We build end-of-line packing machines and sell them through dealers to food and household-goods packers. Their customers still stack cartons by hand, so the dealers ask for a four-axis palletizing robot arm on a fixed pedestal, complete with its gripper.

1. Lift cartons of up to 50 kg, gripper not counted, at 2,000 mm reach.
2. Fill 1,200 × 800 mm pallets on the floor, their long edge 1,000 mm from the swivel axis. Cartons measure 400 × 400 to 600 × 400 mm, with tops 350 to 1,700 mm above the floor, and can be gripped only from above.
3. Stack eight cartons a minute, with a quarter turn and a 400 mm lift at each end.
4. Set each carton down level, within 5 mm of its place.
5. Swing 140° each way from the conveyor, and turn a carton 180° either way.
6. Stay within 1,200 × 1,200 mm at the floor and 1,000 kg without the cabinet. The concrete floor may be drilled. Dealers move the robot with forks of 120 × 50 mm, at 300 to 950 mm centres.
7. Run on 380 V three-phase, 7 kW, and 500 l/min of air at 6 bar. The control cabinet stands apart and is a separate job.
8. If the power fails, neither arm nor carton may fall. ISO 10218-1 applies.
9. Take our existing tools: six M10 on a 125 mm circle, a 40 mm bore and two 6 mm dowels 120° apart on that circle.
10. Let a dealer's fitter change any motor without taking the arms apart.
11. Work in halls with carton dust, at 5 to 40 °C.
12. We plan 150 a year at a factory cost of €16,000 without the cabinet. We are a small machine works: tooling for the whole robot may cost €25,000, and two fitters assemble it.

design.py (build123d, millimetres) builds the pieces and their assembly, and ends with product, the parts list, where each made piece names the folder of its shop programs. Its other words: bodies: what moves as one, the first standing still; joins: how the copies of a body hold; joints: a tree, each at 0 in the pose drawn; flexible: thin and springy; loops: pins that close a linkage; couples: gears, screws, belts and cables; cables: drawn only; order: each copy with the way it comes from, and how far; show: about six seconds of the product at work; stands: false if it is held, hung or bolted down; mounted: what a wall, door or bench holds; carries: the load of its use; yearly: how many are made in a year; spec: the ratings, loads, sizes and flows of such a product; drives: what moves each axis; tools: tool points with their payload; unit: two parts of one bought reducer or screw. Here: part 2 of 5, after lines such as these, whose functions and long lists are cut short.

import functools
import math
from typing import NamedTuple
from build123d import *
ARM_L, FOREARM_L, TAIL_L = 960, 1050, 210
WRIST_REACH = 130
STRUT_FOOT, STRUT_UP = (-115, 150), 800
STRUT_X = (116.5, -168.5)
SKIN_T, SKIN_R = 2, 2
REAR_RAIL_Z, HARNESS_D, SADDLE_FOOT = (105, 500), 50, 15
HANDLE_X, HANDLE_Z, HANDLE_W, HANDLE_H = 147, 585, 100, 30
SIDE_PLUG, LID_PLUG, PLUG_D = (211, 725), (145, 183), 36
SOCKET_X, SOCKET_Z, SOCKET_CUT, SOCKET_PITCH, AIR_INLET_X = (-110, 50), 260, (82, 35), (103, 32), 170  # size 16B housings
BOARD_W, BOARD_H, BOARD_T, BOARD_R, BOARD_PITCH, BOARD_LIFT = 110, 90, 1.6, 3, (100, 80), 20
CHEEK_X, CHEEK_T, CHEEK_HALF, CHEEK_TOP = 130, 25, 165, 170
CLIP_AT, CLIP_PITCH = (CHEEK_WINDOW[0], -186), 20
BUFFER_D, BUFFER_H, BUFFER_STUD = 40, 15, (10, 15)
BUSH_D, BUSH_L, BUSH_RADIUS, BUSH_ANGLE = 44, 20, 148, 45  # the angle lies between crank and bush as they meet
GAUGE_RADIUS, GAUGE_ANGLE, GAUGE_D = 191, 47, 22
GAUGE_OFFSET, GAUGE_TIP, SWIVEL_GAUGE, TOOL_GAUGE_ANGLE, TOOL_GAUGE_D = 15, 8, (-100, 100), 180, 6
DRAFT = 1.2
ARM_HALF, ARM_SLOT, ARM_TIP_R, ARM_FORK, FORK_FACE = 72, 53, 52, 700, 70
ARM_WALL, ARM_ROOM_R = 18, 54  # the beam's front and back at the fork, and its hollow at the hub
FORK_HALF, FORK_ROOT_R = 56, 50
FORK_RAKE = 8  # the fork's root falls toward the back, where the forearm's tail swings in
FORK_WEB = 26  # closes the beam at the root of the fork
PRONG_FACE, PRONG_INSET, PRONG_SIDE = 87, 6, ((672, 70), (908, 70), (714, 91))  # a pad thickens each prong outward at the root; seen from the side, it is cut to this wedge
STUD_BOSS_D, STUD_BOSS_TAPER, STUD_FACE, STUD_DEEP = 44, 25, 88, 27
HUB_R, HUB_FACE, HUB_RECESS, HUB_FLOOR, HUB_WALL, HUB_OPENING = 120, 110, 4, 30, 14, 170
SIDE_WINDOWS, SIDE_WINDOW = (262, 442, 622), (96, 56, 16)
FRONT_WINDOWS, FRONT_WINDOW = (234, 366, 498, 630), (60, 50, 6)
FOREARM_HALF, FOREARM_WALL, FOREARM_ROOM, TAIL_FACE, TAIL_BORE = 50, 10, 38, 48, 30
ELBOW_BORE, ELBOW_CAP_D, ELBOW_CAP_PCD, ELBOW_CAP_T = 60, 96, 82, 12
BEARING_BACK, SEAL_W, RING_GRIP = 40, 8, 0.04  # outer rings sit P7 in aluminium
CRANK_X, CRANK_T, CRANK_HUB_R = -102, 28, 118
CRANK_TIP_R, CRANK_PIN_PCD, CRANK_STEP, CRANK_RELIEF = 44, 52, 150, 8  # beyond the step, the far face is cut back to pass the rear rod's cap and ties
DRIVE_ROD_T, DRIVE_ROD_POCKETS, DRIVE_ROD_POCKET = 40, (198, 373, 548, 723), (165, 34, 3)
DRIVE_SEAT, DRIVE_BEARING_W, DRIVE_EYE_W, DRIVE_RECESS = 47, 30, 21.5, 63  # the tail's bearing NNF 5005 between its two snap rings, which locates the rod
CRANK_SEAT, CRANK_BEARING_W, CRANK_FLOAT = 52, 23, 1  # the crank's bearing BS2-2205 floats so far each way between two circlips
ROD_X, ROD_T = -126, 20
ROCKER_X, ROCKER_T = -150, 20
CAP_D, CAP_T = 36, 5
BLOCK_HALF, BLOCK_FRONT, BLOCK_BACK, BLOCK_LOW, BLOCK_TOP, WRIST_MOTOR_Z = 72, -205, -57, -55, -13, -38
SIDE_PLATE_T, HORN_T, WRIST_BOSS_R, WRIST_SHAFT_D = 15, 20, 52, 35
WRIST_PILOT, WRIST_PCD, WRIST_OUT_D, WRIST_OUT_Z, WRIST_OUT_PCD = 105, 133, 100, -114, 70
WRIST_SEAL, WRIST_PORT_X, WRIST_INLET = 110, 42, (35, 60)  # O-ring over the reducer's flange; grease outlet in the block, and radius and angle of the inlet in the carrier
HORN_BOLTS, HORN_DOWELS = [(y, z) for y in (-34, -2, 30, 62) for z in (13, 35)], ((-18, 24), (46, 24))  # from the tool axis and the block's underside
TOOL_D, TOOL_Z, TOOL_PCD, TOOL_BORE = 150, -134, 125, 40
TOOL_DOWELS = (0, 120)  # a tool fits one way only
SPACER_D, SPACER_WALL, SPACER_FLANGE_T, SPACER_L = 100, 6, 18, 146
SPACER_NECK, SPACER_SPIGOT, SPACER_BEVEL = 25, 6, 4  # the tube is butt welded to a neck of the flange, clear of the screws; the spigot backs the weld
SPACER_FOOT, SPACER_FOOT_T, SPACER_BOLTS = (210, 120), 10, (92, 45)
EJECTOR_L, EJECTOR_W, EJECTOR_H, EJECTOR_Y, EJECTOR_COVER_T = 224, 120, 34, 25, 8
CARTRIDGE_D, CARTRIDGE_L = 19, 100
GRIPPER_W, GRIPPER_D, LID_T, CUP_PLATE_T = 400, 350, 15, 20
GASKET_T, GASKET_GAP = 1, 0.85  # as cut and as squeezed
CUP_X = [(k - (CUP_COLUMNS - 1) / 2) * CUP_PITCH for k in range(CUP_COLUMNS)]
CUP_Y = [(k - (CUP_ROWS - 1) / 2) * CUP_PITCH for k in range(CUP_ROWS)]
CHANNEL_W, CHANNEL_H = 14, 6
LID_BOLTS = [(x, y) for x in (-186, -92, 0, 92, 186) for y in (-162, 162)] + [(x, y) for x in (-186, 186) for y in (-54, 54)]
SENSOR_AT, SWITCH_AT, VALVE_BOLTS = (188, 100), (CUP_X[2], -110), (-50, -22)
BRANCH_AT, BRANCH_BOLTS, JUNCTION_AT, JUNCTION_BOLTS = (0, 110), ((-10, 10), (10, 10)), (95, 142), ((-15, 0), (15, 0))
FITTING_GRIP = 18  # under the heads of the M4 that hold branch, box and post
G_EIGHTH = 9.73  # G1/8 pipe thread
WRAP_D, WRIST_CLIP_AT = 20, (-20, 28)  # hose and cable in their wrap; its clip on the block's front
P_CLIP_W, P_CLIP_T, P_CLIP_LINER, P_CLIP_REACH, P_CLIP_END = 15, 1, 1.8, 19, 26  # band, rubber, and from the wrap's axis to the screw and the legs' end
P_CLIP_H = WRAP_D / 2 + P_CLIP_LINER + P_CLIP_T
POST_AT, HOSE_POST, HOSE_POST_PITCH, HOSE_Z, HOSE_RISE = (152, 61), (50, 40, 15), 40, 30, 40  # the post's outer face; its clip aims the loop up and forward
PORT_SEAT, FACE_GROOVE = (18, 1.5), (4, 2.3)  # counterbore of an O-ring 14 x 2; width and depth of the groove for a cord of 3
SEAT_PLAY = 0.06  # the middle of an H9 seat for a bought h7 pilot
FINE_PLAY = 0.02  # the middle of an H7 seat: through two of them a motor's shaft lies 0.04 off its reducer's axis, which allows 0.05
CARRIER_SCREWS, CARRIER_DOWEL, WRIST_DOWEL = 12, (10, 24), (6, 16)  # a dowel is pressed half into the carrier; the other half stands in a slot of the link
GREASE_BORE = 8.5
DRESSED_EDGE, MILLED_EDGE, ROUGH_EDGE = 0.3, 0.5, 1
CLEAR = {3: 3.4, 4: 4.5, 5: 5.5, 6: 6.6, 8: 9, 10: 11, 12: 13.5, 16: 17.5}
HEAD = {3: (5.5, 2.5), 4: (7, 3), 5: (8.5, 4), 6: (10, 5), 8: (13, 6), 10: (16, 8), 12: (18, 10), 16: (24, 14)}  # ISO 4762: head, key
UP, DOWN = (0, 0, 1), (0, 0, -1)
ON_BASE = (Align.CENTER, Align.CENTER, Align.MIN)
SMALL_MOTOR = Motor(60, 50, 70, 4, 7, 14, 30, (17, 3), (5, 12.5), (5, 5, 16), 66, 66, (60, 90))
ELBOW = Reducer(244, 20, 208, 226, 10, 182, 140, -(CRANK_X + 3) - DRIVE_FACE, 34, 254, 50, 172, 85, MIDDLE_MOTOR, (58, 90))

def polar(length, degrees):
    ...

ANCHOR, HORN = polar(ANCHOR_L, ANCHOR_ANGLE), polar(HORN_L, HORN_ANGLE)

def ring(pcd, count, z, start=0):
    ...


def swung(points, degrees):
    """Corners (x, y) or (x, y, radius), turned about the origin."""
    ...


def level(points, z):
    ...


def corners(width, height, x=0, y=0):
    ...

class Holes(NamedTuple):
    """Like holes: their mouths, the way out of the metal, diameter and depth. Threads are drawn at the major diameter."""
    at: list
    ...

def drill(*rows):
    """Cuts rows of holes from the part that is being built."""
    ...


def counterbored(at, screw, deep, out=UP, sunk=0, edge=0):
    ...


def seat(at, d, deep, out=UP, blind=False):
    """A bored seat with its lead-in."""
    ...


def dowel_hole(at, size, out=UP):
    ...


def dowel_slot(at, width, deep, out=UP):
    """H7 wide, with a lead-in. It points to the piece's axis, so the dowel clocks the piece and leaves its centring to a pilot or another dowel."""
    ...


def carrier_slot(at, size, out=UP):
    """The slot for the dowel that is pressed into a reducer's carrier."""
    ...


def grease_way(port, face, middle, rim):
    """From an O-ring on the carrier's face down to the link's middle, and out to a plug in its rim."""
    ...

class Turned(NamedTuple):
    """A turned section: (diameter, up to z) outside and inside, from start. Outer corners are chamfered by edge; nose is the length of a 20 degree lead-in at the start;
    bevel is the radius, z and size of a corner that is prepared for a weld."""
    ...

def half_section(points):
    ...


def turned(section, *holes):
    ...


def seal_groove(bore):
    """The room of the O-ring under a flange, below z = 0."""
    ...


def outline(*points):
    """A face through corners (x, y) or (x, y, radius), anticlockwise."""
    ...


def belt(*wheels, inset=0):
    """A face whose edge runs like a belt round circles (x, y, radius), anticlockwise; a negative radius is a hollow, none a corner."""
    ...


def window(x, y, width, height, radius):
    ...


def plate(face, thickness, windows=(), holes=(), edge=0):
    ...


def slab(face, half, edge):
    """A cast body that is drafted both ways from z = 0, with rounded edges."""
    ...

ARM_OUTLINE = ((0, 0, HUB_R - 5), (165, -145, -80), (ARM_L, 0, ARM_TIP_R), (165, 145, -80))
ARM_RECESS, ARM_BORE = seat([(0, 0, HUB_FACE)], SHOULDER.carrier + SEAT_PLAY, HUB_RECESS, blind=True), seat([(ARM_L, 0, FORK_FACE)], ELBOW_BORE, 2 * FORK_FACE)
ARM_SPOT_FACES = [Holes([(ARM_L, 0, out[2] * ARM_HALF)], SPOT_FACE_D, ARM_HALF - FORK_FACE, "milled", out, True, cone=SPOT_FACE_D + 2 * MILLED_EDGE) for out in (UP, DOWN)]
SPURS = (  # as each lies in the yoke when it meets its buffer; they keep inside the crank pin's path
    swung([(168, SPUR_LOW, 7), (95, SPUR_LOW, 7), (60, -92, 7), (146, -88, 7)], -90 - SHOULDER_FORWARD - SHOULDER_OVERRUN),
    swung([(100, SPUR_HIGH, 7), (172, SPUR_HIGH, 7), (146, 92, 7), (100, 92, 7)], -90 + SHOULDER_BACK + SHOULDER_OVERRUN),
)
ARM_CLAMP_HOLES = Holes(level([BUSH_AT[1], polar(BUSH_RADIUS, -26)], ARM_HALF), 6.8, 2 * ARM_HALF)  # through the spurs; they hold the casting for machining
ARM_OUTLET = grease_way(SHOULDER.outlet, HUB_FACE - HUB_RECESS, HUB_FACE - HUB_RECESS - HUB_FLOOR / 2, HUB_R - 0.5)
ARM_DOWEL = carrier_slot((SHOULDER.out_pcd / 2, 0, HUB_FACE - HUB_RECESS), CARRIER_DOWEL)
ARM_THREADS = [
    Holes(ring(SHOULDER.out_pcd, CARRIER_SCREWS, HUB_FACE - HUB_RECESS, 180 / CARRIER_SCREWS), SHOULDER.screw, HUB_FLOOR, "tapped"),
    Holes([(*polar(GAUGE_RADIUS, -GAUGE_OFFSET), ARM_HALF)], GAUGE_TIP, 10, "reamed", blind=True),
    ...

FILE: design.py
def upper_arm_body(stock=0):
    with BuildPart() as body:
        for height, way in ((HUB_FACE + stock, UP), (ARM_HALF, DOWN)):
            with BuildSketch(Plane(origin=(0, 0, 0), x_dir=(1, 0, 0), z_dir=way)):
                Circle(HUB_R + 1)
            extrude(amount=height, taper=DRAFT)
        fillet(body.faces().sort_by(Axis.Z)[0].edges(), 5)
        add(slab(belt(*ARM_OUTLINE), ARM_HALF, 5))
        with BuildPart(mode=Mode.PRIVATE) as pad:  # on a prong's outside
            extrude(Plane.XZ * outline(*PRONG_SIDE), 75, both=True)
            add(slab(belt(*ARM_OUTLINE, inset=PRONG_INSET), PRONG_FACE, 5), mode=Mode.INTERSECT)
        with Locations(Rot(0, 0, 0), Rot(180, 0, 0)):
            add(pad.part)
        for spur in SPURS:
            add(slab(outline(*spur), ARM_HALF, 5))
        with BuildPart(mode=Mode.PRIVATE) as boss:  # for a strut's stud
            r, top = STUD_BOSS_D / 2, STUD_FACE + stock
            revolve(Plane.XZ * outline((0, ARM_HALF - 2), (r + 4, ARM_HALF - 2), (r + 4, ARM_HALF), (r, ARM_HALF, 3), (r - (top - ARM_HALF) / STUD_BOSS_TAPER, top), (0, top)), Axis.Z)
        with Locations(*[Location((STRUT_UP, 0, 0), (turn, 0, 0)) for turn in (0, 180)]):
            add(boss.part)
        with BuildPart(mode=Mode.PRIVATE) as blend:
            foot = HUB_R - 1
            revolve(Plane.XZ * outline((foot - 4, ARM_HALF - 2), (foot + 9, ARM_HALF - 2), (foot + 9, ARM_HALF), (foot, ARM_HALF, 8), (foot, ARM_HALF + 9), (foot - 4, ARM_HALF + 9)), Axis.Z)
            extrude(belt(*ARM_OUTLINE, inset=7), HUB_FACE, dir=UP, mode=Mode.INTERSECT)
        add(blend.part)
    return body.part


def upper_arm_room():
    """The hollow of hub and beam, the fork's slot and the windows."""
    with BuildPart() as room:
        with Locations((0, 0, -ARM_SLOT - 4)):
            Cylinder(HUB_R - HUB_WALL, HUB_FACE - HUB_RECESS - HUB_FLOOR + ARM_SLOT + 4, align=ON_BASE)
        fillet(room.edges().filter_by(GeomType.CIRCLE), 8)
        end, side = ARM_FORK - FORK_WEB - 20, FORK_HALF - ARM_WALL - 20
        add(slab(belt((0, 0, ARM_ROOM_R), (end, -side, 20), (end, side, 20)), ARM_SLOT, 6))
        with Locations(Location((ARM_FORK, FORK_HALF, 0), (0, 0, -FORK_RAKE))):
            with BuildPart(mode=Mode.PRIVATE) as slot:
                Box(360, 300, 2 * ARM_SLOT, align=(Align.MIN, Align.CENTER, Align.CENTER))
                fillet(slot.edges().filter_by(Axis.Y).group_by(Axis.X)[0], FORK_ROOT_R)
            add(slot.part)
        Cylinder(HUB_OPENING / 2, ARM_HALF, align=(Align.CENTER, Align.CENTER, Align.MAX))
        for x in SIDE_WINDOWS:
            extrude(window(x, 0, *SIDE_WINDOW), ARM_HALF, both=True)
        for x in FRONT_WINDOWS:
            extrude(Plane.XZ * window(x, 0, *FRONT_WINDOW), 75, both=True)
    return room.part


def make_upper_arm():
    with BuildPart() as arm:
        add(upper_arm_body())
        add(upper_arm_room(), mode=Mode.SUBTRACT)
        chamfer(arm.faces().filter_by(Plane.XY).filter_by(lambda face: math.isclose(abs(face.center().Z), STUD_FACE)).edges(), ROUGH_EDGE)
        drill(ARM_RECESS, ARM_DOWEL, *ARM_SPOT_FACES, ARM_BORE, ARM_CLAMP_HOLES, *ARM_OUTLET, *ARM_THREADS)
    return arm.part


FOREARM_OUTLINE = ((TAIL_L, 0, 70), (-135, 40, 118), (-945, -5, 88), (-FOREARM_L, 0, 52), (-900, -230, -200), (-291, -230, -200), (10, 195, 300))
CORE_VENT = (-955, 60, 44)  # in the underside, behind the wrist
ELBOW_SEAT, WRIST_SEAT, ZERO_AT = 90, 72, (-8, 98)
PIVOTS = ((0, ELBOW_SEAT, 21.75), (-FOREARM_L, WRIST_SEAT, 18.25))  # x, outer diameter and width of the taper roller bearings
TAIL_CAP_D, TAIL_CAP_PCD = 55, 43
FOREARM_HOLES = [
    Holes([(*ZERO_AT, FOREARM_HALF)], 12, FOREARM_HALF - FOREARM_ROOM, "tapped"),  # zero-position screw
    Holes([(x + TAIL_L, y, z) for x, y, z in ring(TAIL_CAP_PCD, 4, -TAIL_FACE, 45)], 4, TAIL_FACE - FOREARM_ROOM, "tapped", DOWN),
    *[seat([(x, 0, out[2] * FOREARM_HALF)], d - RING_GRIP, FOREARM_HALF - BEARING_BACK + width, out, True) for x, d, width in PIVOTS for out in (UP, DOWN)],
    *[Holes([(x, 0, BEARING_BACK - width)], d - 10, 2 * (BEARING_BACK - width), "milled") for x, d, width in PIVOTS],
    *[Holes([(TAIL_L, 0, out[2] * FOREARM_HALF)], TAIL_CAP_D + 1, FOREARM_HALF - TAIL_FACE, "milled", out, True, cone=TAIL_CAP_D + 1 + 2 * MILLED_EDGE) for out in (UP, DOWN)],
]
TAIL_SEAT = seat([(TAIL_L, 0, TAIL_FACE)], TAIL_BORE, 2 * TAIL_FACE)


def forearm_body():
    return slab(belt(*FOREARM_OUTLINE), FOREARM_HALF, 7)


def forearm_room():
    """The hollow round the two bearing tubes, and the tail's slot."""
    with BuildPart() as room:
        add(slab(belt(*FOREARM_OUTLINE, inset=FOREARM_WALL), FOREARM_ROOM, 5))
        Cylinder(ELBOW_SEAT / 2 + 11, 2 * FOREARM_HALF, mode=Mode.SUBTRACT)
        fillet(room.edges().filter_by(GeomType.CIRCLE).filter_by(lambda edge: abs(edge.radius - ELBOW_SEAT / 2 - 11) < 0.01), 4)
        with Locations((-FOREARM_L, 0)):
            Cylinder(WRIST_SEAT / 2 + 16, 2 * FOREARM_HALF, mode=Mode.SUBTRACT)
        extrude(outline((50, -125), (300, -125), (300, 125), (125, 125), (125, 0)), FOREARM_ROOM, both=True)
        extrude(Plane.XZ * window(CORE_VENT[0], 0, *CORE_VENT[1:], 15), 70)
    return room.part


def make_forearm():
    with BuildPart() as arm:
        add(forearm_body())
        add(forearm_room(), mode=Mode.SUBTRACT)
        drill(*FOREARM_HOLES, TAIL_SEAT)
    return arm.part


# ---------------------------------------------------------------- Linkage

CRANK_PIN_BOLTS = [(x + TAIL_L, y) for x, y, _ in ring(CRANK_PIN_PCD, 6, 0, 30)]
CRANK_HOLDS = [polar(105, angle) for angle in (135, -135)]  # they hold the plate for facing
CRANK_HOLES = [
    seat([(0, 0, 0)], ELBOW.carrier + SEAT_PLAY, 3, DOWN, True),
    Holes(ring(ELBOW.out_pcd, CARRIER_SCREWS, 3, 180 / CARRIER_SCREWS), ELBOW.screw, CRANK_T - 3, "tapped", DOWN),
    carrier_slot((-ELBOW.out_pcd / 2, 0, 3), CARRIER_DOWEL, DOWN),
    Holes([(TAIL_L, 0, CRANK_RELIEF)], 22, CRANK_T - CRANK_RELIEF, "reamed", DOWN),
    Holes(level(CRANK_PIN_BOLTS, CRANK_RELIEF), CLEAR[10], CRANK_T - CRANK_RELIEF, out=DOWN, cone=22.5),
    Holes([(*polar(GAUGE_RADIUS, GAUGE_OFFSET), CRANK_RELIEF)], GAUGE_TIP, CRANK_T - CRANK_RELIEF, "reamed", DOWN),
    Holes([(0, 0, CRANK_T)], 80, CRANK_T, "cut"),
    Holes(level(CRANK_HOLDS, CRANK_T), CLEAR[12], CRANK_T),
]
CRANK_OUTLET = grease_way(ELBOW.outlet, 3, (3 + CRANK_T) / 2, CRANK_HUB_R)


def crank_outline():
    shoulder = swung([(BUSH_RADIUS + 12, -BUSH_D / 2 - 8, 8), (BUSH_RADIUS - 17, -10, -12)], BUSH_ANGLE)
    return belt((0, 0, CRANK_HUB_R), *[(x, -y, r) for x, y, r in reversed(shoulder)], (TAIL_L, 0, CRANK_TIP_R), *shoulder)


def crank_relief():
    return window(CRANK_STEP + 60, 0, 120, 210, 11)


def make_crank():
    with BuildPart() as crank:
        add(plate(crank_outline(), CRANK_T, edge=ROUGH_EDGE))
        extrude(crank_relief(), CRANK_RELIEF, dir=UP, mode=Mode.SUBTRACT)
        drill(*CRANK_HOLES, *CRANK_OUTLET)
    return crank.part


def bow(length, head, inner, outer, run):
    """A rod between eyes at x = 0 and length, whose bar stands off to +y, from inner to outer."""
    return belt((0, 0, head), (run + 25, inner - 70, -70), (length - run - 25, inner - 70, -70), (length, 0, head), (length - run, outer - 110, 110), (run, outer - 110, 110))


LINK_SEAT, BALL_RING_W = 42, 12  # bearing 6004
CIRCLIPS = {42: (44.5, 1.85), 52: (55, 2.15)}  # DIN 472: bore, groove and its width


def eye_holes(length, thickness, bore, width):
    """Bearing seats, open to +z, with a shoulder under them."""
    return [seat([(0, 0, thickness), (length, 0, thickness)], bore, (thickness + width) / 2, blind=True),
            Holes(level([(0, 0), (length, 0)], (thickness - width) / 2), bore - 4, (thickness - width) / 2, "milled")]


def rod(face, length, thickness, bore, width):
    with BuildPart() as piece:
        add(plate(face, thickness, holes=eye_holes(length, thickness, bore, width), edge=MILLED_EDGE))
        with Locations(*level([(0, 0), (length, 0)], (thickness + width) / 2)):
            Cylinder(CIRCLIPS[bore][0] / 2, CIRCLIPS[bore][1], align=ON_BASE, mode=Mode.SUBTRACT)
    return piece.part


DRIVE_ROD_BAR, REAR_BAR, TOP_BAR = (26, 78), (26, 62), (20, 54)


def drive_rod_outline():
    return bow(ARM_L, 36, *DRIVE_ROD_BAR, 115)


def drive_rod_pockets():
    return [window(x + 20, sum(DRIVE_ROD_BAR) / 2, *DRIVE_ROD_POCKET[:2], 9) for x in DRIVE_ROD_POCKETS]


DRIVE_SINK = (DRIVE_ROD_T - DRIVE_EYE_W) / 2
DRIVE_ROD_HOLES = [*[Holes([(0, 0, z)], DRIVE_RECESS, DRIVE_SINK, "milled", out, True) for z, out in ((0, DOWN), (DRIVE_ROD_T, UP))],
                   seat([(0, 0, DRIVE_ROD_T - DRIVE_SINK)], DRIVE_SEAT, DRIVE_EYE_W), seat([(ARM_L, 0, DRIVE_ROD_T)], CRANK_SEAT, DRIVE_ROD_T)]
DRIVE_ROD_HOLDS = Holes([(x, 15, DRIVE_ROD_T) for x in (50, ARM_L - 50)], 6.8, DRIVE_ROD_T)  # they hold the rod for milling
CRANK_ROOM = CRANK_BEARING_W / 2 + CRANK_FLOAT
DRIVE_ROD_GROOVES = [(ARM_L, 0, DRIVE_ROD_T / 2 + z) for z in (-CRANK_ROOM - CIRCLIPS[CRANK_SEAT][1], CRANK_ROOM)]


def make_drive_rod():
    with BuildPart() as piece:
        add(plate(drive_rod_outline(), DRIVE_ROD_T, edge=ROUGH_EDGE))
        for pocket in drive_rod_pockets():
            for z in (0, DRIVE_ROD_T - DRIVE_ROD_POCKET[2]):
                extrude(Pos(0, 0, z) * pocket, DRIVE_ROD_POCKET[2], dir=UP, mode=Mode.SUBTRACT)
        chamfer([edge for face in piece.faces().filter_by(Plane.XY) for rim in face.inner_wires() for edge in rim.edges()], MILLED_EDGE)
        drill(*DRIVE_ROD_HOLES, DRIVE_ROD_HOLDS)
        with Locations(*DRIVE_ROD_GROOVES):
            Cylinder(CIRCLIPS[CRANK_SEAT][0] / 2, CIRCLIPS[CRANK_SEAT][1], align=ON_BASE, mode=Mode.SUBTRACT)
    return piece.part


def make_rear_rod():
    return rod(bow(ARM_L, 30, *REAR_BAR, 115), ARM_L, ROD_T, LINK_SEAT, BALL_RING_W)


def make_top_rod():
    return rod(bow(FOREARM_L, 31, *TOP_BAR, 100), FOREARM_L, ROD_T, LINK_SEAT, BALL_RING_W)


ROCKER_HUB_D, ROCKER_SEAT = 100, 72
ROCKER_HOLES = [
    seat([(0, 0, ROCKER_T)], ROCKER_HUB_D, 2, blind=True),
    Holes([(0, 0, ROCKER_T - 2)], ROCKER_SEAT - 6, ROCKER_T - 2, "milled"),
    Holes(ring(ELBOW_CAP_PCD, 6, ROCKER_T - 2), CLEAR[5], ROCKER_T - 2),
    Holes(level([ANCHOR, HORN], ROCKER_T), 20, ROCKER_T, "reamed"),
]


ROCKER_RECESS = 3


def rocker_recess():
    return outline((-87, 80, 9), (95, 42, 40), (175, 85, 9), (170, 128, 9), (25, 165, 300), (-117, 252, 9), (-155, 232, 9))


def rocker_window():
    return outline((-38, 82, 14), (76, 62, 30), (135, 100, 12), (-74, 187, 12))


def make_rocker():
    side = belt((0, 0, 58), (*ANCHOR, 27), (225, 641, -500), (*HORN, 27))
    with BuildPart() as rocker:
        add(plate(side, ROCKER_T, [rocker_window()]))
        extrude(Pos(0, 0, ROCKER_T) * rocker_recess(), ROCKER_RECESS, dir=DOWN, mode=Mode.SUBTRACT)
        back, floor, front = rocker.faces().filter_by(Plane.XY).sort_by(Axis.Z)
        chamfer([*back.edges(), *floor.inner_wires().edges(), *front.edges()], MILLED_EDGE)
        drill(*ROCKER_HOLES)
    return rocker.part


ROCKER_HUB = Turned(0, [(ROCKER_HUB_D - 0.06, 58)], [(ROCKER_SEAT - RING_GRIP / 2, 12), (ROCKER_SEAT - 6, 40), (ROCKER_SEAT - RING_GRIP / 2, 58)])
ROCKER_HUB_HOLES = [Holes(ring(ELBOW_CAP_PCD, 6, 0), 5, 17, "tapped", DOWN, True)]
ROCKER_HUB_X = ROCKER_X + ROCKER_T - 2


def make_rocker_hub():
    return turned(ROCKER_HUB, *ROCKER_HUB_HOLES)


# ---------------------------------------------------------------- Shafts, pins, sleeves and caps

def end_holes(section, thread, deep, ends=(UP, DOWN)):
    return [Holes([(0, 0, section.outside[-1][1] if out == UP else section.start)], thread, deep, "tapped", out, True) for out in ends]


def sleeve(outer, inner, length):
    return Turned(0, [(outer, length)], [(inner, length)], 0.3)


def spacer(bore, outer, housing, length):
    """Between two cones. Its collar centres it in the housing until the shaft comes."""
    return Turned(0, [(outer, length / 4), (housing - 1, 3 * length / 4), (outer, length)], [(bore + 0.1, length)])


def pin(plate_t, collar, collar_l, journal, journal_l):
    """Seat in the plate below z = 0, then collar and journal; both ends are a little short, so that the caps clamp."""
    return Turned(0.3 - plate_t, [(19.98, 0), (collar, collar_l), (journal, collar_l + journal_l - 0.3)])


STUD_THREAD, STUD_COLLAR = (20, 1.5, 17.5), (40, 12)  # diameter, pitch and relief; diameter and height


def stud(length):
    return Turned(-STUD_DEEP, [(STUD_THREAD[0], -3), (STUD_THREAD[2], 0), STUD_COLLAR, (26, length), (15.97, length + 20.7)])


BALL_W = 21
ROD_BEARING_X = ROD_X + 4
ELBOW_SHAFT = Turned(ROCKER_HUB_X + 0.5, [(49.98, BEARING_BACK), (ELBOW_BORE - 0.03, FORK_FACE)], edge=1, nose=3)  # g6: it slides through the cones, and its end screw clamps them
WRIST_BUSH_D, WRIST_BUSH_END = 45, BLOCK_HALF + SIDE_PLATE_T + 1  # the bush slides in the side plate, so the welded fork's width doesn't alter the preload
WRIST_SHAFT = Turned(0.3 - BLOCK_HALF - HORN_T, [(WRIST_SHAFT_D - 0.02, WRIST_BUSH_END - 0.3)], edge=1, nose=3)  # g6
TAIL_PIN = Turned(0.5 - TAIL_FACE, [(25, DRIVE_BEARING_W / 2), (TAIL_BORE - 0.02, TAIL_FACE)])
CRANK_REACH, CRANK_RING_W = -CRANK_X - CRANK_T, 5  # from the crank's face to the rod's middle; the ring keeps the cap off the bearing's seal
CRANK_PIN = Turned(-10, [(21.97, 0), (72, 32), (50, 52), (30, CRANK_REACH - CRANK_BEARING_W / 2), (25, CRANK_REACH + CRANK_BEARING_W / 2 + CRANK_RING_W - 0.3)])
LINK_PIN = pin(ROCKER_T, 26, ROD_BEARING_X - ROCKER_X - ROCKER_T, 20, 17)
CHEEK_PIN = pin(CHEEK_T, 26, ROD_BEARING_X + CHEEK_X, 20, 17)
HORN_PIN = pin(HORN_T, 26, -BLOCK_HALF - HORN_T - ROD_BEARING_X - 12, 20, 17)
STRUT_PIN = Turned(0.3 - CHEEK_T, [(15.97, 3 + BALL_W - 0.3)])
NEAR_STUD, FAR_STUD = (stud(abs(x) - BALL_W / 2 - STUD_FACE) for x in STRUT_X)
STUD_FLATS = 32
ELBOW_SLEEVE = sleeve(ELBOW_BORE - 0.03, 50.05, -ROCKER_HUB_X - 52 - BEARING_BACK)
ROCKER_SLEEVE = sleeve(57, 50.1, 28)
# The spacers set the preload, and carry the end screws' pull past the rollers. Each is turned long by SPACER_STOCK an end; the gap between the cones is
# measured in its own forearm, under a light load, and the spacer is ground to that gap less 0.03, within 0.01. They are drawn at the nominal gap.
SPACER_STOCK = 0.45
ELBOW_SPACER = spacer(50, 58, ELBOW_SEAT - 10, 2 * (BEARING_BACK - 20))
WRIST_SPACER = spacer(WRIST_SHAFT_D, 43, WRIST_SEAT - 10, 2 * (BEARING_BACK - 17))
WRIST_SLEEVE, WRIST_BUSH = (sleeve(WRIST_BUSH_D, WRIST_SHAFT_D + 0.05, end - BEARING_BACK) for end in (BLOCK_HALF, WRIST_BUSH_END))
TAIL_SLEEVE = sleeve(TAIL_BORE - 0.03, 25.04, TAIL_FACE - DRIVE_BEARING_W / 2)
LINK_RING, CRANK_RING = sleeve(26, 20.1, 5), sleeve(30, 25.1, CRANK_RING_W)
PIN_CAP = Turned(0, [(CAP_D, CAP_T)], [(8.5, CAP_T)], 1)
TAIL_CAP = Turned(0, [(TAIL_CAP_D, CAP_T)], [(8.5, CAP_T)], 1)
TAIL_CAP_HOLES = [Holes(ring(TAIL_CAP_PCD, 4, CAP_T, 45), CLEAR[4], CAP_T)]
STRUT_CAP = Turned(0, [(23, 4)], [(8.5, 4)])
WRIST_CAP = Turned(0, [(55, 6)], [(10.5, 6)], 1)
RETAINER = Turned(0, [(57, 10)])
RETAINER_HOLES = [Holes([(0, 0, 10)], CLEAR[12], 10, cone=27)]
ELBOW_CAP = Turned(0, [(ELBOW_CAP_D, ELBOW_CAP_T)], edge=1)
ROCKER_CAP = Turned(0, [(ELBOW_CAP_D, 8)], edge=1)
ELBOW_CAP_HOLES = [counterbored(ring(ELBOW_CAP_PCD, 6, ELBOW_CAP_T), 5, ELBOW_CAP_T), Holes([(0, 0, ELBOW_CAP_T)], CLEAR[12], ELBOW_CAP_T, cone=27)]
ROCKER_CAP_HOLES = [counterbored(ring(ELBOW_CAP_PCD, 6, 8), 5, 8, sunk=5)]
ELBOW_SHAFT_HOLES, WRIST_SHAFT_HOLES, TAIL_PIN_HOLES = end_holes(ELBOW_SHAFT, 12, 26), end_holes(WRIST_SHAFT, 10, 22), end_holes(TAIL_PIN, 8, 18)
LINK_PIN_HOLES, CHEEK_PIN_HOLES, HORN_PIN_HOLES, STRUT_PIN_HOLES = (end_holes(section, 8, 16) for section in (LINK_PIN, CHEEK_PIN, HORN_PIN, STRUT_PIN))
NEAR_STUD_HOLES, FAR_STUD_HOLES = (end_holes(section, 8, 16, [UP]) for section in (NEAR_STUD, FAR_STUD))
CRANK_PIN_HOLES = end_holes(CRANK_PIN, 8, 16, [UP]) + [Holes(ring(CRANK_PIN_PCD, 6, 0, 30), 10, 23, "tapped", DOWN, True)]


def make_elbow_shaft():
    return turned(ELBOW_SHAFT, *ELBOW_SHAFT_HOLES)


def make_wrist_shaft():
    return turned(WRIST_SHAFT, *WRIST_SHAFT_HOLES)


def make_tail_pin():
    return turned(TAIL_PIN, *TAIL_PIN_HOLES)


def make_crank_pin():
    return turned(CRANK_PIN, *CRANK_PIN_HOLES)


def make_link_pin():
    return turned(LINK_PIN, *LINK_PIN_HOLES)


def make_cheek_pin():
    return turned(CHEEK_PIN, *CHEEK_PIN_HOLES)


def make_horn_pin():
    return turned(HORN_PIN, *HORN_PIN_HOLES)


def make_strut_pin():
    return turned(STRUT_PIN, *STRUT_PIN_HOLES)


def with_flats(section, holes):
    with BuildPart() as piece:
        add(turned(section, *holes))
        with Locations((0, STUD_FLATS / 2 + 5), (0, -STUD_FLATS / 2 - 5)):
            Box(50, 10, STUD_COLLAR[1], align=ON_BASE, mode=Mode.SUBTRACT)
    return piece.part


def make_near_stud():
    return with_flats(NEAR_STUD, NEAR_STUD_HOLES)


def make_far_stud():
    return with_flats(FAR_STUD, FAR_STUD_HOLES)


def make_elbow_sleeve():
    return turned(ELBOW_SLEEVE)


def make_rocker_sleeve():
    return turned(ROCKER_SLEEVE)


def make_elbow_spacer():
    return turned(ELBOW_SPACER)


def make_wrist_spacer():
    return turned(WRIST_SPACER)


def make_wrist_sleeve():
    return turned(WRIST_SLEEVE)


def make_tail_sleeve():
    return turned(TAIL_SLEEVE)


def make_link_ring():
    return turned(LINK_RING)


def make_crank_ring():
    return turned(CRANK_RING)


def make_wrist_bush():
    return turned(WRIST_BUSH)


def make_retainer():
    return turned(RETAINER, *RETAINER_HOLES)


def make_pin_cap():
    return turned(PIN_CAP)


def make_tail_cap():
    return turned(TAIL_CAP, *TAIL_CAP_HOLES)


def make_strut_cap():
    return turned(STRUT_CAP)


def make_wrist_cap():
    return turned(WRIST_CAP)


def make_elbow_cap():
    return turned(ELBOW_CAP, *ELBOW_CAP_HOLES)


def make_rocker_cap():
    return turned(ROCKER_CAP, *ROCKER_CAP_HOLES)


# ---------------------------------------------------------------- Wrist

BLOCK_H, BLOCK_FLOOR = BLOCK_TOP - BLOCK_LOW, WRIST_MOTOR_Z - BLOCK_LOW

BLOCK_HOLES = [  # the block's own origin is on the tool axis, in its underside
    seat([(0, 0, 0)], WRIST_PILOT + FINE_PLAY, 7, DOWN, True),
    seat([(0, 0, 7)], SMALL_MOTOR.pilot + FINE_PLAY, BLOCK_FLOOR - 7, DOWN),
    Holes(ring(WRIST_PCD, 12, 0, 15), 6, 15, "tapped", DOWN, True),
    Holes(ring(SMALL_MOTOR.pcd, 4, 7, 45), SMALL_MOTOR.screw, BLOCK_FLOOR - 7, "tapped", DOWN),
    Holes([(0, BLOCK_FRONT + WRIST_REACH, BLOCK_H / 2)], TOOL_GAUGE_D, 8, "reamed", (0, -1, 0), True),
    Holes([(WRIST_CLIP_AT[0] - P_CLIP_REACH, BLOCK_FRONT + WRIST_REACH, WRIST_CLIP_AT[1])], 6, 14, "tapped", (0, -1, 0), True),
    Holes([(-BLOCK_HALF, *at) for at in HORN_BOLTS], 6, 15, "tapped", (-1, 0, 0), True),
    *[dowel_hole((-BLOCK_HALF, *at), WRIST_DOWEL, (-1, 0, 0)) for at in HORN_DOWELS],
    Holes([(WRIST_PORT_X, 0, BLOCK_H)], GREASE_BORE, BLOCK_H - 7),
    Holes([(WRIST_PORT_X, 0, BLOCK_H)], G_EIGHTH, 10, "tapped"),
]


def block_outline():
    front, back = BLOCK_FRONT + WRIST_REACH, BLOCK_BACK + WRIST_REACH
    return outline((25 - BLOCK_HALF, front), (BLOCK_HALF - 25, front), (BLOCK_HALF, front + 25), (BLOCK_HALF, back), (-BLOCK_HALF, back), (-BLOCK_HALF, front + 25))


def block_pocket():
    return window(0, 0, SMALL_MOTOR.frame + 6, SMALL_MOTOR.frame + 6, 9)


def make_wrist_block():
    with BuildPart() as block:
        extrude(block_outline(), BLOCK_H, dir=UP)
        extrude(Pos(0, 0, BLOCK_FLOOR) * block_pocket(), BLOCK_H, dir=UP, mode=Mode.SUBTRACT)
        add(Rot(180, 0, 0) * seal_groove(WRIST_SEAL), mode=Mode.SUBTRACT)
        drill(*BLOCK_HOLES)
    return block.part


SIDE_PLATE_HOLES = [seat([(0, 0, SIDE_PLATE_T)], WRIST_BUSH_D + 0.03, SIDE_PLATE_T)]
HORN_HOLES = [seat([(0, 0, HORN_T)], WRIST_SHAFT_D + 0.01, HORN_T), Holes([(*HORN, 0)], 20, HORN_T, "reamed", DOWN, cone=21),
              counterbored([(y - WRIST_REACH, z + BLOCK_LOW, 0) for y, z in HORN_BOLTS], 6, HORN_T, DOWN, edge=MILLED_EDGE),
              Holes([(y - WRIST_REACH, z + BLOCK_LOW, HORN_T) for y, z in HORN_DOWELS], WRIST_DOWEL[0], HORN_T, "reamed")]
PLATE_FRONT, HORN_WINDOW = BLOCK_FRONT + 30, -169


def make_wrist_plate():
    side = belt((PLATE_FRONT + 3, BLOCK_LOW + 3, 3), (0, BLOCK_LOW + WRIST_BOSS_R, WRIST_BOSS_R), (-86, BLOCK_TOP + 25, -25), (PLATE_FRONT + 3, BLOCK_TOP - 3, 3))
    return plate(side, SIDE_PLATE_T, holes=SIDE_PLATE_HOLES)


def horn_windows():
    return [outline((HORN_WINDOW, 118, 8), (-100, 118, 6), (-142, 214, 12), (HORN_WINDOW, 214, 12)), outline((-157, 8, 6), (-78, 8, 6), (-92, 75, 6), (-160, 75, 6))]


def make_wrist_horn():
    side = belt((PLATE_FRONT + 3, BLOCK_LOW + 3, 3), (0, BLOCK_LOW + WRIST_BOSS_R, WRIST_BOSS_R), (-10, 100, -46), (*HORN, 30), (100, 170, 298))
    return plate(side, HORN_T, horn_windows(), HORN_HOLES, MILLED_EDGE)


TOOL_T = WRIST_OUT_Z + 3 - TOOL_Z
TOOL_DOWEL_AT, WRIST_DOWEL_AT = [polar(TOOL_PCD / 2, angle) for angle in TOOL_DOWELS], (WRIST_OUT_PCD / 2, 0)
TOOL_FLANGE = Turned(0, [(TOOL_D, TOOL_T)], [(TOOL_BORE, TOOL_T - 3), (WRIST_OUT_D + SEAT_PLAY, TOOL_T)], 1)
TOOL_FLANGE_HOLES = [counterbored(ring(WRIST_OUT_PCD, 6, 0, 30), 8, TOOL_T - 3, DOWN), Holes(ring(TOOL_PCD, 6, 0, 30), 10, TOOL_T, "tapped", DOWN),
                     Holes(level(TOOL_DOWEL_AT, 0), 6, 10, "reamed", DOWN, True), carrier_slot((*WRIST_DOWEL_AT, TOOL_T - 3), WRIST_DOWEL),
                     Holes([(*polar(TOOL_D / 2, TOOL_GAUGE_ANGLE), TOOL_T / 2)], TOOL_GAUGE_D, 8, "reamed", (*polar(1, TOOL_GAUGE_ANGLE), 0), True)]
TOOL_INLET = grease_way(WRIST_INLET, TOOL_T - 3, TOOL_T / 2, TOOL_D / 2)


def make_tool_flange():
    return turned(TOOL_FLANGE, *TOOL_FLANGE_HOLES, *TOOL_INLET)


# ---------------------------------------------------------------- Gripper

SPACER_FLANGE = Turned(-SPACER_NECK - SPACER_SPIGOT, [(SPACER_D - 2 * SPACER_WALL - 0.4, -SPACER_NECK), (SPACER_D, 0), (TOOL_D, SPACER_FLANGE_T), (TOOL_BORE - 0.05, SPACER_FLANGE_T + 5)],
                       [(80, 0), (25, SPACER_FLANGE_T + 5)], 1, bevel=(SPACER_D / 2, -SPACER_NECK, SPACER_BEVEL))
SPACER_SLOT = dowel_slot((*TOOL_DOWEL_AT[0], SPACER_FLANGE_T), 6, 12)  # the spigot centres the gripper, the first dowel clocks it in this slot, and the second stands clear
SPACER_FLANGE_HOLES = [Holes(ring(TOOL_PCD, 6, 0, 30), CLEAR[10], SPACER_FLANGE_T, out=DOWN), Holes(level(TOOL_DOWEL_AT[1:], SPACER_FLANGE_T), CLEAR[6], SPACER_SLOT.deep, blind=True), SPACER_SLOT]
SPACER_TUBE_HOLES = [Holes([(*polar(SPACER_D / 2, -20), 32)], 18, 2 * SPACER_WALL, out=(*polar(1, -20), 0))]
SPACER_FOOT_HOLES = [Holes(level(corners(2 * SPACER_BOLTS[0], 2 * SPACER_BOLTS[1]), SPACER_FOOT_T), CLEAR[8], SPACER_FOOT_T, "cut")]
SPACER_GUSSET_T, DRIVER_WAY = 8, 14  # the driver reaches the flange's screws through the foot


def make_spacer_flange():
    return turned(SPACER_FLANGE, *SPACER_FLANGE_HOLES)


def make_spacer_tube():
    with BuildPart() as tube:
        with BuildSketch():
            Circle(SPACER_D / 2)
            Circle(SPACER_D / 2 - SPACER_WALL, mode=Mode.SUBTRACT)
        extrude(amount=SPACER_L - SPACER_NECK)
        drill(*SPACER_TUBE_HOLES)
    return tube.part


def make_spacer_foot():
    with BuildSketch() as face:
        add(window(0, 0, *SPACER_FOOT, 6))
        with Locations(*SPACER_FLANGE_HOLES[0].at):
            Circle(DRIVER_WAY / 2, mode=Mode.SUBTRACT)
    return plate(face.sketch, SPACER_FOOT_T, holes=SPACER_FOOT_HOLES)


def make_spacer_gusset():
    return plate(outline((0, 0), (48, 0), (48, 8), (8, 48), (0, 48)), SPACER_GUSSET_T)


VACUUM_PORTS, CARTRIDGES = corners(2 * CUP_X[5], 2 * EJECTOR_Y), ((-EJECTOR_Y, 0), (EJECTOR_Y, 0))
COVER_BOLTS, COVER_RECESS = corners(106, 21), (84, 23, 2)
EJECTOR_HOLES = [
    Holes(level(corners(2 * SPACER_BOLTS[0], 2 * SPACER_BOLTS[1]), 0), CLEAR[8], EJECTOR_H, out=DOWN),
    Holes(level(VACUUM_PORTS, 0), 12, EJECTOR_H / 2 - 4, out=DOWN, blind=True, sink=PORT_SEAT),
    Holes([(0, -EJECTOR_W / 2, EJECTOR_H / 2)], 10, EJECTOR_W / 2 + EJECTOR_Y, out=(0, -1, 0), blind=True, sink=PORT_SEAT),  # air from the valve
    Holes([(x, -EJECTOR_W / 2, EJECTOR_H / 2) for x in VALVE_BOLTS], 5, 14, "tapped", (0, -1, 0), True),
] + [
    Holes([(side * EJECTOR_L / 2, y, EJECTOR_H / 2 + z) for y, z in row], d, deep, kind, (side, 0, 0), True, cone=(d + 0.8) * (kind == "reamed")) for side in (1, -1)
    for row, d, deep, kind in ((CARTRIDGES, CARTRIDGE_D, CARTRIDGE_L, "reamed"), (CARTRIDGES, 12, EJECTOR_L / 2 + 1, "drilled"), (COVER_BOLTS, 4, 9, "tapped"))
]
EJECTOR_COVER_HOLES = [Holes(level(CARTRIDGES, EJECTOR_COVER_T), 15, EJECTOR_COVER_T, "cut"), counterbored(level(COVER_BOLTS, EJECTOR_COVER_T), 4, EJECTOR_COVER_T, sunk=5)]


def make_ejector_housing():
    with BuildPart() as housing:
        Box(EJECTOR_L, EJECTOR_W, EJECTOR_H, align=ON_BASE)
        drill(*EJECTOR_HOLES)
    return housing.part


def cover_recess():
    return window(0, 0, *COVER_RECESS[:2], 7)


def make_ejector_cover():
    with BuildPart() as cover:
        add(plate(window(0, 0, EJECTOR_W, EJECTOR_H - 1, 2), EJECTOR_COVER_T, holes=EJECTOR_COVER_HOLES))
        extrude(Pos(0, 0, EJECTOR_COVER_T) * cover_recess(), COVER_RECESS[2], dir=DOWN, mode=Mode.SUBTRACT)
    return cover.part


CLIP_DROP = polar(P_CLIP_REACH, 90 - HOSE_RISE)
POST_BOLTS = [(-HOSE_POST[2] / 2, way * HOSE_POST_PITCH / 2) for way in (-1, 1)]
HOSE_POST_HOLES = [counterbored([(y, HOSE_POST[1], -x) for x, y in POST_BOLTS], 4, HOSE_POST[1], (0, 1, 0), HOSE_POST[1] - FITTING_GRIP),
                   Holes([(-CLIP_DROP[0], HOSE_Z - CLIP_DROP[1], HOSE_POST[2])], 6, HOSE_POST[2], "tapped")]


def make_hose_post():
    return plate(window(0, HOSE_POST[1] / 2, *HOSE_POST[:2], 2), HOSE_POST[2], holes=HOSE_POST_HOLES)


def gripper_outline():
    return window(0, 0, GRIPPER_W, GRIPPER_D, 4)


def channels():
    """A trunk along x and a branch over each column of cups."""
    with BuildSketch() as sketch:
        SlotCenterToCenter(CUP_X[-1] - CUP_X[0], CHANNEL_W)
        with Locations(*[(x, 0) for x in CUP_X]):
            SlotCenterToCenter(CUP_Y[-1] - CUP_Y[0], CHANNEL_W, rotation=90)
    return sketch.sketch


MANIFOLD_HOLES = [
    counterbored(level(LID_BOLTS, LID_T), 6, LID_T, edge=MILLED_EDGE),
    Holes(level(corners(2 * SPACER_BOLTS[0], 2 * SPACER_BOLTS[1]), LID_T), 8, LID_T, "tapped"),
    Holes(level(VACUUM_PORTS, LID_T), 12, LID_T),
    Holes([(*SWITCH_AT, LID_T)], G_EIGHTH, LID_T, "tapped"),
    Holes([(*SENSOR_AT, LID_T)], 12, LID_T, "tapped", pitch=1),
    Holes([(x + a, y + b, LID_T) for (x, y), bolts in ((BRANCH_AT, BRANCH_BOLTS), (JUNCTION_AT, JUNCTION_BOLTS), (POST_AT, POST_BOLTS)) for a, b in bolts], 4, 9, "tapped", blind=True),
]
CUP_PLATE_HOLES = [
    Holes([(x, y, CUP_PLATE_T - CHANNEL_H) for x in CUP_X for y in CUP_Y], G_EIGHTH, CUP_PLATE_T - CHANNEL_H, "tapped"),
    Holes(level(LID_BOLTS, CUP_PLATE_T), 6, CUP_PLATE_T, "tapped"),
    Holes([(*SENSOR_AT, CUP_PLATE_T)], 13, CUP_PLATE_T),
]


def make_manifold_lid():
    return plate(gripper_outline(), LID_T, holes=MANIFOLD_HOLES, edge=MILLED_EDGE)


def make_manifold_gasket():
    return plate(gripper_outline(), GASKET_T, [channels()], [Holes(level(LID_BOLTS, GASKET_T), 7, GASKET_T, "cut"), Holes([(*SENSOR_AT, GASKET_T)], 13, GASKET_T, "cut")])


def make_cup_plate():
    with BuildPart() as piece:
        add(plate(gripper_outline(), CUP_PLATE_T, edge=MILLED_EDGE))
        extrude(Pos(0, 0, CUP_PLATE_T - CHANNEL_H) * channels(), CHANNEL_H, dir=UP, mode=Mode.SUBTRACT)
        drill(*CUP_PLATE_HOLES)
    return piece.part


# ---------------------------------------------------------------- Standard parts

def hexagon(flats):
    with BuildSketch() as sketch:
        RegularPolygon(flats / 2, 6, major_radius=False)
    return sketch.sketch


def cut_socket(key, top, deep):
    extrude(Pos(0, 0, top) * hexagon(key), deep, dir=DOWN, mode=Mode.SUBTRACT)


def shank(d, length, since=0):
    return [(d / 2, since), (d / 2, 0.6 - length), (d / 2 - 0.6, -length), (0, -length)]


@functools.cache
def cap_screw(d, length):  # ISO 4762
    head, key = HEAD[d]
    with BuildPart() as screw:
        revolve(half_section([(0, d), (head * 0.44, d), (head / 2, 0.9 * d), (head / 2, 0), *shank(d, length)]), Axis.Z)
        cut_socket(key, d, 0.55 * d)
    return screw.part


@functools.cache
def button_screw(d, length):  # ISO 7380
    head, high, key = {3: (5.7, 1.65, 2), 4: (7.6, 2.2, 2.5), 5: (9.5, 2.75, 3), 8: (14, 4.4, 5), 10: (17.5, 5.5, 6)}[d]
    with BuildPart() as screw:
        with BuildSketch(Plane.XZ):
            with BuildLine():
                Polyline((head / 2, 0.15 * high), (head / 2, 0), *shank(d, length), (0, high), (0.35 * d, high))
                RadiusArc((0.35 * d, high), (head / 2, 0.15 * high), 0.6 * head)
            make_face()
        revolve(axis=Axis.Z)
        cut_socket(key, high, 0.6 * high)
    return screw.part


@functools.cache
def flat_screw(d, length):  # ISO 10642
    with BuildPart() as screw:
        revolve(half_section([(0, 0), (1.12 * d, 0), *shank(d, length, -0.62 * d)]), Axis.Z)
        cut_socket({10: 6, 12: 8, 16: 10}[d], 0, 0.44 * d)
    return screw.part


def make_low_screw():  # DIN 7984 M16 x 40
    with BuildPart() as screw:
        revolve(half_section([(0, 9), (11, 9), (12, 8), (12, 0), *shank(16, 40)]), Axis.Z)
        cut_socket(12, 9, 5.5)
    return screw.part


def bush(outer, inner, length):
    return turned(Turned(0, [(outer, length)], [(inner, length)], 0))


@functools.cache
def dowel(d, length):  # ISO 2338
    return turned(Turned(0, [(d, length)], edge=0.1 * d))


@functools.cache
def clinch_nut(d):
    body, neck = {4: (7.9, 5.4), 5: (8.7, 6.4)}[d]
    return turned(Turned(-0.9, [(neck, 0), (body, 2)], [(d, 2)], 0))


def thin_nut(d, flats, height):
    with BuildPart() as nut:
        extrude(hexagon(flats), height, dir=UP)
        Cylinder(d / 2, height, align=ON_BASE, mode=Mode.SUBTRACT)
    return nut.part


def make_oil_plug():  # G1/8 with a collar
    with BuildPart() as plug:
        revolve(half_section([(0, 3), (7, 3), (7, 0), *shank(G_EIGHTH, 8)]), Axis.Z)
        cut_socket(5, 3, 5)
    return plug.part


def make_taper_plug():  # DIN 906 R1/8
    with BuildPart() as plug:
        revolve(half_section([(0, 0), *shank(G_EIGHTH, 8)]), Axis.Z)
        cut_socket(5, 0, 4)
    return plug.part


def make_buffer():
    """Polyurethane on a steel base, which lies on z = 0, with a stud."""
    with BuildPart() as buffer:
        revolve(half_section([(0, BUFFER_H), (BUFFER_D / 2 - 1.5, BUFFER_H), (BUFFER_D / 2, BUFFER_H - 1.5), (BUFFER_D / 2, 0), *shank(*BUFFER_STUD)]), Axis.Z)
    return buffer.part


def make_buffer_bush():
    """Polyurethane on a steel sleeve, which stands 1 proud of it at each end."""
    return turned(Turned(0, [(25, 1), (BUSH_D, BUSH_L - 1), (25, BUSH_L)], [(16.2, BUSH_L)]))


def parallel_key(width, height, length, edge=0):  # DIN 6885 A
    with BuildPart() as key:
        with BuildSketch():
            SlotOverall(length, width)
        extrude(amount=height)
        if edge:
            chamfer(key.faces().sort_by(Axis.Z)[0].edges() + key.faces().sort_by(Axis.Z)[-1].edges(), edge)
    return key.part


def ball_bearing(bore, outer, width):
    """Inner and outer ring; the outer one carries the seals."""
    split = bore + 7
    with BuildPart() as outside:
        add(bush(outer, split + 0.1, width))
        with Locations((0, 0, 0), (0, 0, width - 0.3)):
            Cylinder(outer / 2 - 3, 0.3, align=ON_BASE, mode=Mode.SUBTRACT)
    return bush(split, bore, width), outside.part


def roller_bearing():
    """Inner and outer ring of a sealed NNF 5005, about z = 0; the outer one has a rib that locates it, and two grooves for snap rings."""
    half, groove = DRIVE_BEARING_W / 2, DRIVE_EYE_W / 2 - 0.2
    steps = [(DRIVE_SEAT, -groove - 1.8), (SNAP_RING[0], -groove), (DRIVE_SEAT, groove), (SNAP_RING[0], groove + 1.8), (DRIVE_SEAT, half - 0.5)]
    inner = Turned(-half, [(34.5, -5.15), (31, 5.15), (34.5, half)], [(25, half)], 0)
    return turned(inner), turned(Turned(0.5 - half, steps, [(34.6, -5), (31.1, 5), (34.6, half - 0.5)], 0))


def spherical_bearing():
    """Inner ring with its rollers, and outer ring with its seals, of a BS2-2205, about z = 0."""
    race, land = CRANK_SEAT / 2 - 3, 15
    with BuildPart() as inner:
        Sphere(race - 0.03)
        Box(CRANK_SEAT, CRANK_SEAT, CRANK_BEARING_W - 6, mode=Mode.INTERSECT)
        Cylinder(land, CRANK_BEARING_W)
        Cylinder(12.5, CRANK_BEARING_W, mode=Mode.SUBTRACT)
    with BuildPart() as room:
        Sphere(race)
        Box(CRANK_SEAT, CRANK_SEAT, CRANK_BEARING_W - 5, mode=Mode.INTERSECT)
        Cylinder(land + 0.05, CRANK_BEARING_W)
        with Locations((0, 0, CRANK_BEARING_W / 2), (0, 0, -CRANK_BEARING_W / 2)):
            Cylinder(race, 1)
    with BuildPart() as outer:
        Cylinder(CRANK_SEAT / 2, CRANK_BEARING_W)
        add(room.part, mode=Mode.SUBTRACT)
    return inner.part, outer.part


SNAP_RING = (45.2, 49.8, 1.5)  # bore, outside, thickness


def make_snap_ring():
    with BuildPart() as clip:
        with BuildSketch():
            Circle(SNAP_RING[1] / 2)
            Circle(SNAP_RING[0] / 2, mode=Mode.SUBTRACT)
            Rectangle(4, SNAP_RING[1], align=(Align.CENTER, Align.MAX), mode=Mode.SUBTRACT)
        extrude(amount=SNAP_RING[2])
    return clip.part


def taper_bearing(bore, outer, total, inner_w, outer_w):
    """Cone with its rollers, and cup; the cup's back lies on z = 0."""
    slope, race = math.tan(math.radians(15)), bore / 2 + 0.62 * (outer - bore) / 2
    low, count = total - inner_w, 18
    with BuildPart() as cup:
        revolve(half_section([(race, 0), (outer / 2 - 1, 0), (outer / 2, 1), (outer / 2, outer_w), (race + slope * outer_w, outer_w)]), Axis.Z)
    with BuildPart() as cone:
        seat_r = bore / 2 + 0.24 * (outer - bore) / 2
        revolve(half_section([(bore / 2, low), (seat_r + 1, low), (seat_r + 1, low + 2), (seat_r, low + 2), (seat_r + 3, total - 3), (seat_r + 5.5, total - 3), (seat_r + 5.5, total), (bore / 2, total)]), Axis.Z)
        roller, middle = (race - seat_r) / 2 + 0.6, total / 2
        with PolarLocations(race + slope * middle - (roller + 0.04) / math.cos(math.radians(15)), count):
            with Locations(Location((0, 0, middle), (0, 15, 0))):
                Cylinder(roller, 0.62 * inner_w)
    return cone.part, cup.part


def shaft_seal(d, outer):  # DIN 3760 A
    r, room = d / 2, (outer - d) / 2
    case = [(r + a * room, b * SEAL_W) for a, b in ((0.93, 0), (1, 0.1), (1, 1), (0.76, 1), (0.72, 0.28))]
    lip = [(r + a * SEAL_W, b * SEAL_W) for a, b in ((0.3, 0.28), (0.36, 0.88), (0.23, 0.95), (0, 0.72), (0.2, 0.28), (0.22, 0))]
    with BuildPart() as seal:
        revolve(half_section(case + lip), Axis.Z)
    return seal.part


def circlip(bore, thickness):  # DIN 472
    outer = CIRCLIPS[bore][0] / 2
    with BuildPart() as clip:
        with BuildSketch():
            Circle(outer)
            with Locations((0, -0.6)):
                Circle(outer - 3.7, mode=Mode.SUBTRACT)
            with Locations((-5.8, 4.2 - outer), (5.8, 4.2 - outer)):
                Circle(2.5)
                Circle(1.25, mode=Mode.SUBTRACT)
            Rectangle(7, 2 * outer, align=(Align.CENTER, Align.MAX), mode=Mode.SUBTRACT)
        extrude(amount=thickness)
    return clip.part


def o_ring(bore, cord):
    with BuildPart() as seal:
        Torus((bore + cord) / 2, cord / 2)
    return seal.part


def make_hole_plug():
    return turned(Turned(-7, [(PLUG_D + 1, -SKIN_T - 0.1), (PLUG_D - 0.1, 0), (PLUG_D + 8, 2.5)], [(PLUG_D - 3, 0), (0, 2.5)], 0.6))


def make_handle():
    """A recessed pull that snaps into the sheet, whose face is z = 0."""
    with BuildPart() as handle:
        extrude(window(0, 0, HANDLE_W + 10, HANDLE_H + 9, 4), 2.5, dir=UP)
        extrude(window(0, 0, HANDLE_W, HANDLE_H, 2), 18, dir=DOWN)
        for side in (1, -1):
            extrude(Plane.XZ * outline(*[(side * (HANDLE_W / 2 + x), z) for x, z in ((0, -8), (0.7, -SKIN_T - 0.1), (0, -SKIN_T - 0.1))]), 8, both=True)
        extrude(Pos(0, 0, -16) * window(0, 0, HANDLE_W - 4, HANDLE_H - 4, 1), 16, dir=UP, mode=Mode.SUBTRACT)
        extrude(window(0, -4, HANDLE_W - 4, HANDLE_H - 12, 1), 2.5, dir=UP, mode=Mode.SUBTRACT)
    return handle.part


def make_socket():
    """A size 16B bulkhead housing with its insert and pins; the panel's face is z = 0."""
    with BuildPart() as socket:
        extrude(window(0, 0, 113, 43, 4), 4, dir=UP)
        extrude(window(0, 0, 93, 43, 5), 29, dir=UP)
        extrude(window(0, 0, SOCKET_CUT[0] - 3, SOCKET_CUT[1] - 2, 3), 14, dir=DOWN)
        extrude(Pos(0, 0, 12) * window(0, 0, 80, 34, 3), 17, dir=UP, mode=Mode.SUBTRACT)
        with Locations((0, 0, 12)):
            with GridLocations(8, 14, 8, 2):
                Cylinder(1.25, 10, align=ON_BASE)
        drill(Holes(level(corners(*SOCKET_PITCH), 4), CLEAR[4], 4))
    return socket.part


def make_air_inlet():
    """A push-in bulkhead union for a 12 mm hose; the panel's face is z = 0."""
    with BuildPart() as union:
        add(turned(Turned(-24, [(20, 20)], [(12, -8), (9, 4), (12, 20)])))
        extrude(hexagon(26) - window(0, 0, 13, 13, 6), 6, dir=UP)
    return union.part


def make_standoff():  # M3, male and female
    with BuildPart() as standoff:
        extrude(hexagon(5.5), BOARD_LIFT, dir=UP)
        Cylinder(1.5, 6, align=(Align.CENTER, Align.CENTER, Align.MAX))
        drill(Holes([(0, 0, BOARD_LIFT)], 3, 8, "milled"))
    return standoff.part


def saddle(d):
    """A two-hole clip over a bundle that runs along y; its feet lie on z = 0."""
    r, foot = d / 2, d / 2 + SADDLE_FOOT + 9
    with BuildPart() as clip:
        extrude(Plane.XZ * outline((-foot, 0), (foot, 0), (foot, 2), (r + 2, 2, 2), (r + 2, 2 * r + 2, r + 1.9), (-r - 2, 2 * r + 2, r + 1.9), (-r - 2, 2, 2), (-foot, 2)), 10, both=True)
        extrude(Plane.XZ * outline((-r, 0), (r, 0), (r, 2 * r, r - 0.1), (-r, 2 * r, r - 0.1)), 10, both=True, mode=Mode.SUBTRACT)
        drill(Holes(ring(d + 2 * SADDLE_FOOT, 2, 2), CLEAR[5], 2))
    return clip.part


def make_p_clip():
    """A steel band with its rubber lining, round a bundle that runs along y; its two legs lie on z = 0."""
    with BuildPart() as clip:
        with BuildSketch(Plane.XZ):
            with Locations((0, P_CLIP_H)):
                Circle(P_CLIP_H)
            Rectangle(P_CLIP_END, 2 * P_CLIP_T, align=(Align.MIN, Align.MIN))
            with Locations((0, P_CLIP_H)):
                Circle(WRAP_D / 2, mode=Mode.SUBTRACT)
        extrude(amount=P_CLIP_W / 2, both=True)
        fillet(clip.edges().filter_by(Axis.Z).group_by(Axis.X)[-1], 0.4 * P_CLIP_W)
        drill(Holes([(P_CLIP_REACH, 0, 2 * P_CLIP_T)], 6.4, 2 * P_CLIP_T))
    return clip.part


def make_earth_terminal():
    """A ring terminal M5; the wire leaves along +x."""
    with BuildPart() as terminal:
        with BuildSketch():
            Circle(4.75)
            Rectangle(8.1, 4.8, align=(Align.MIN, Align.CENTER))
            Circle(2.65, mode=Mode.SUBTRACT)
        extrude(amount=1)
        with BuildSketch(Plane.YZ.offset(7.5)):
            with Locations((0, 2.8)):
                Circle(2.8)
                Circle(1.8, mode=Mode.SUBTRACT)
        extrude(amount=6.2)
    return terminal.part


def make_cable_clip():
    """A screwed tie base whose tongue stands out over the cables."""
    with BuildPart() as clip:
        extrude(Plane.YZ * outline((9, 0), (9, 2), (-11, 2, 1), (-11, 16), (-13, 16), (-13, 0, 3)), 18, both=True)
        with Locations((-9, -12, 10), (9, -12, 10)):
            Box(6, 4, 3, mode=Mode.SUBTRACT)
        drill(Holes([(x, 0, 2) for x in (-CLIP_PITCH / 2, CLIP_PITCH / 2)], CLEAR[5], 2))
    return clip.part


def cable_tie(width, depth, sleeve_d):
    """Drawn tight round a bar (width along x, depth below y = 0) and the sleeve that lies on it."""
    def loop(grow):
        return belt((-width / 2, -depth, grow), (width / 2, -depth, grow), (0, sleeve_d / 2, sleeve_d / 2 + grow))
    with BuildPart() as tie:
        extrude(loop(1.5), 3.8, both=True)
        with Locations((0, sleeve_d + 4, 0)):
            Box(10, 7, 11)
        extrude(loop(0.02), 6, both=True, mode=Mode.SUBTRACT)
    return tie.part


# ---------------------------------------------------------------- Motors and reducers, bought as units

def motor_keyway(motor):
    width, height, length = motor.key
    return Location((motor.shaft / 2 - {5: 3, 6: 3.5, 10: 5}[width], 0, 4 + length / 2 - motor.shaft_l), (0, 90, 0))


def motor_stator(motor):
    half, head = motor.frame / 2, HEAD[motor.screw][0]
    with BuildPart() as case:
        extrude(window(0, 0, motor.frame, motor.frame, motor.frame / 14), motor.stator, dir=UP)
        with Locations(*ring(motor.pcd + head, 4, motor.flange, 45)):
            Cylinder(1.25 * head, motor.stator, align=ON_BASE, mode=Mode.SUBTRACT)  # room for the screws and the key
        with Locations((0, 0, motor.flange)):
            with PolarLocations(half, 4):
                with GridLocations(0, motor.frame / 4.5, 1, 3):
                    Box(motor.frame / 45, motor.frame / 18, motor.stator - 1.5 * motor.flange, align=ON_BASE, mode=Mode.SUBTRACT)  # flutes
        if motor.body > motor.stator:
            with Locations(*ring(1.07 * motor.frame, 4, motor.stator, 30)):
                Cylinder(motor.frame / 40, motor.frame / 30, align=ON_BASE)  # heads of the tie bolts
        Cylinder(motor.pilot / 2 - 0.01, 3, align=(Align.CENTER, Align.CENTER, Align.MAX))
        drill(Holes(ring(motor.pcd, 4, motor.flange, 45), CLEAR[motor.screw], motor.flange))
        revolve(half_section([(0, -3), (motor.collar[0] / 2 + 0.03, -3), (motor.collar[0] / 2 + 0.03, motor.flange), (0.28 * motor.frame + 0.5, motor.flange),
                              (0.28 * motor.frame + 0.5, motor.stator - 6), (motor.shaft / 2 + 0.03, motor.stator - 6), (motor.shaft / 2 + 0.03, motor.stator), (0, motor.stator)]), Axis.Z, mode=Mode.SUBTRACT)
    return case.part


def shaft_end(motor):
    return Holes([(0, 0, -motor.shaft_l)], *motor.end, "tapped", DOWN, True)
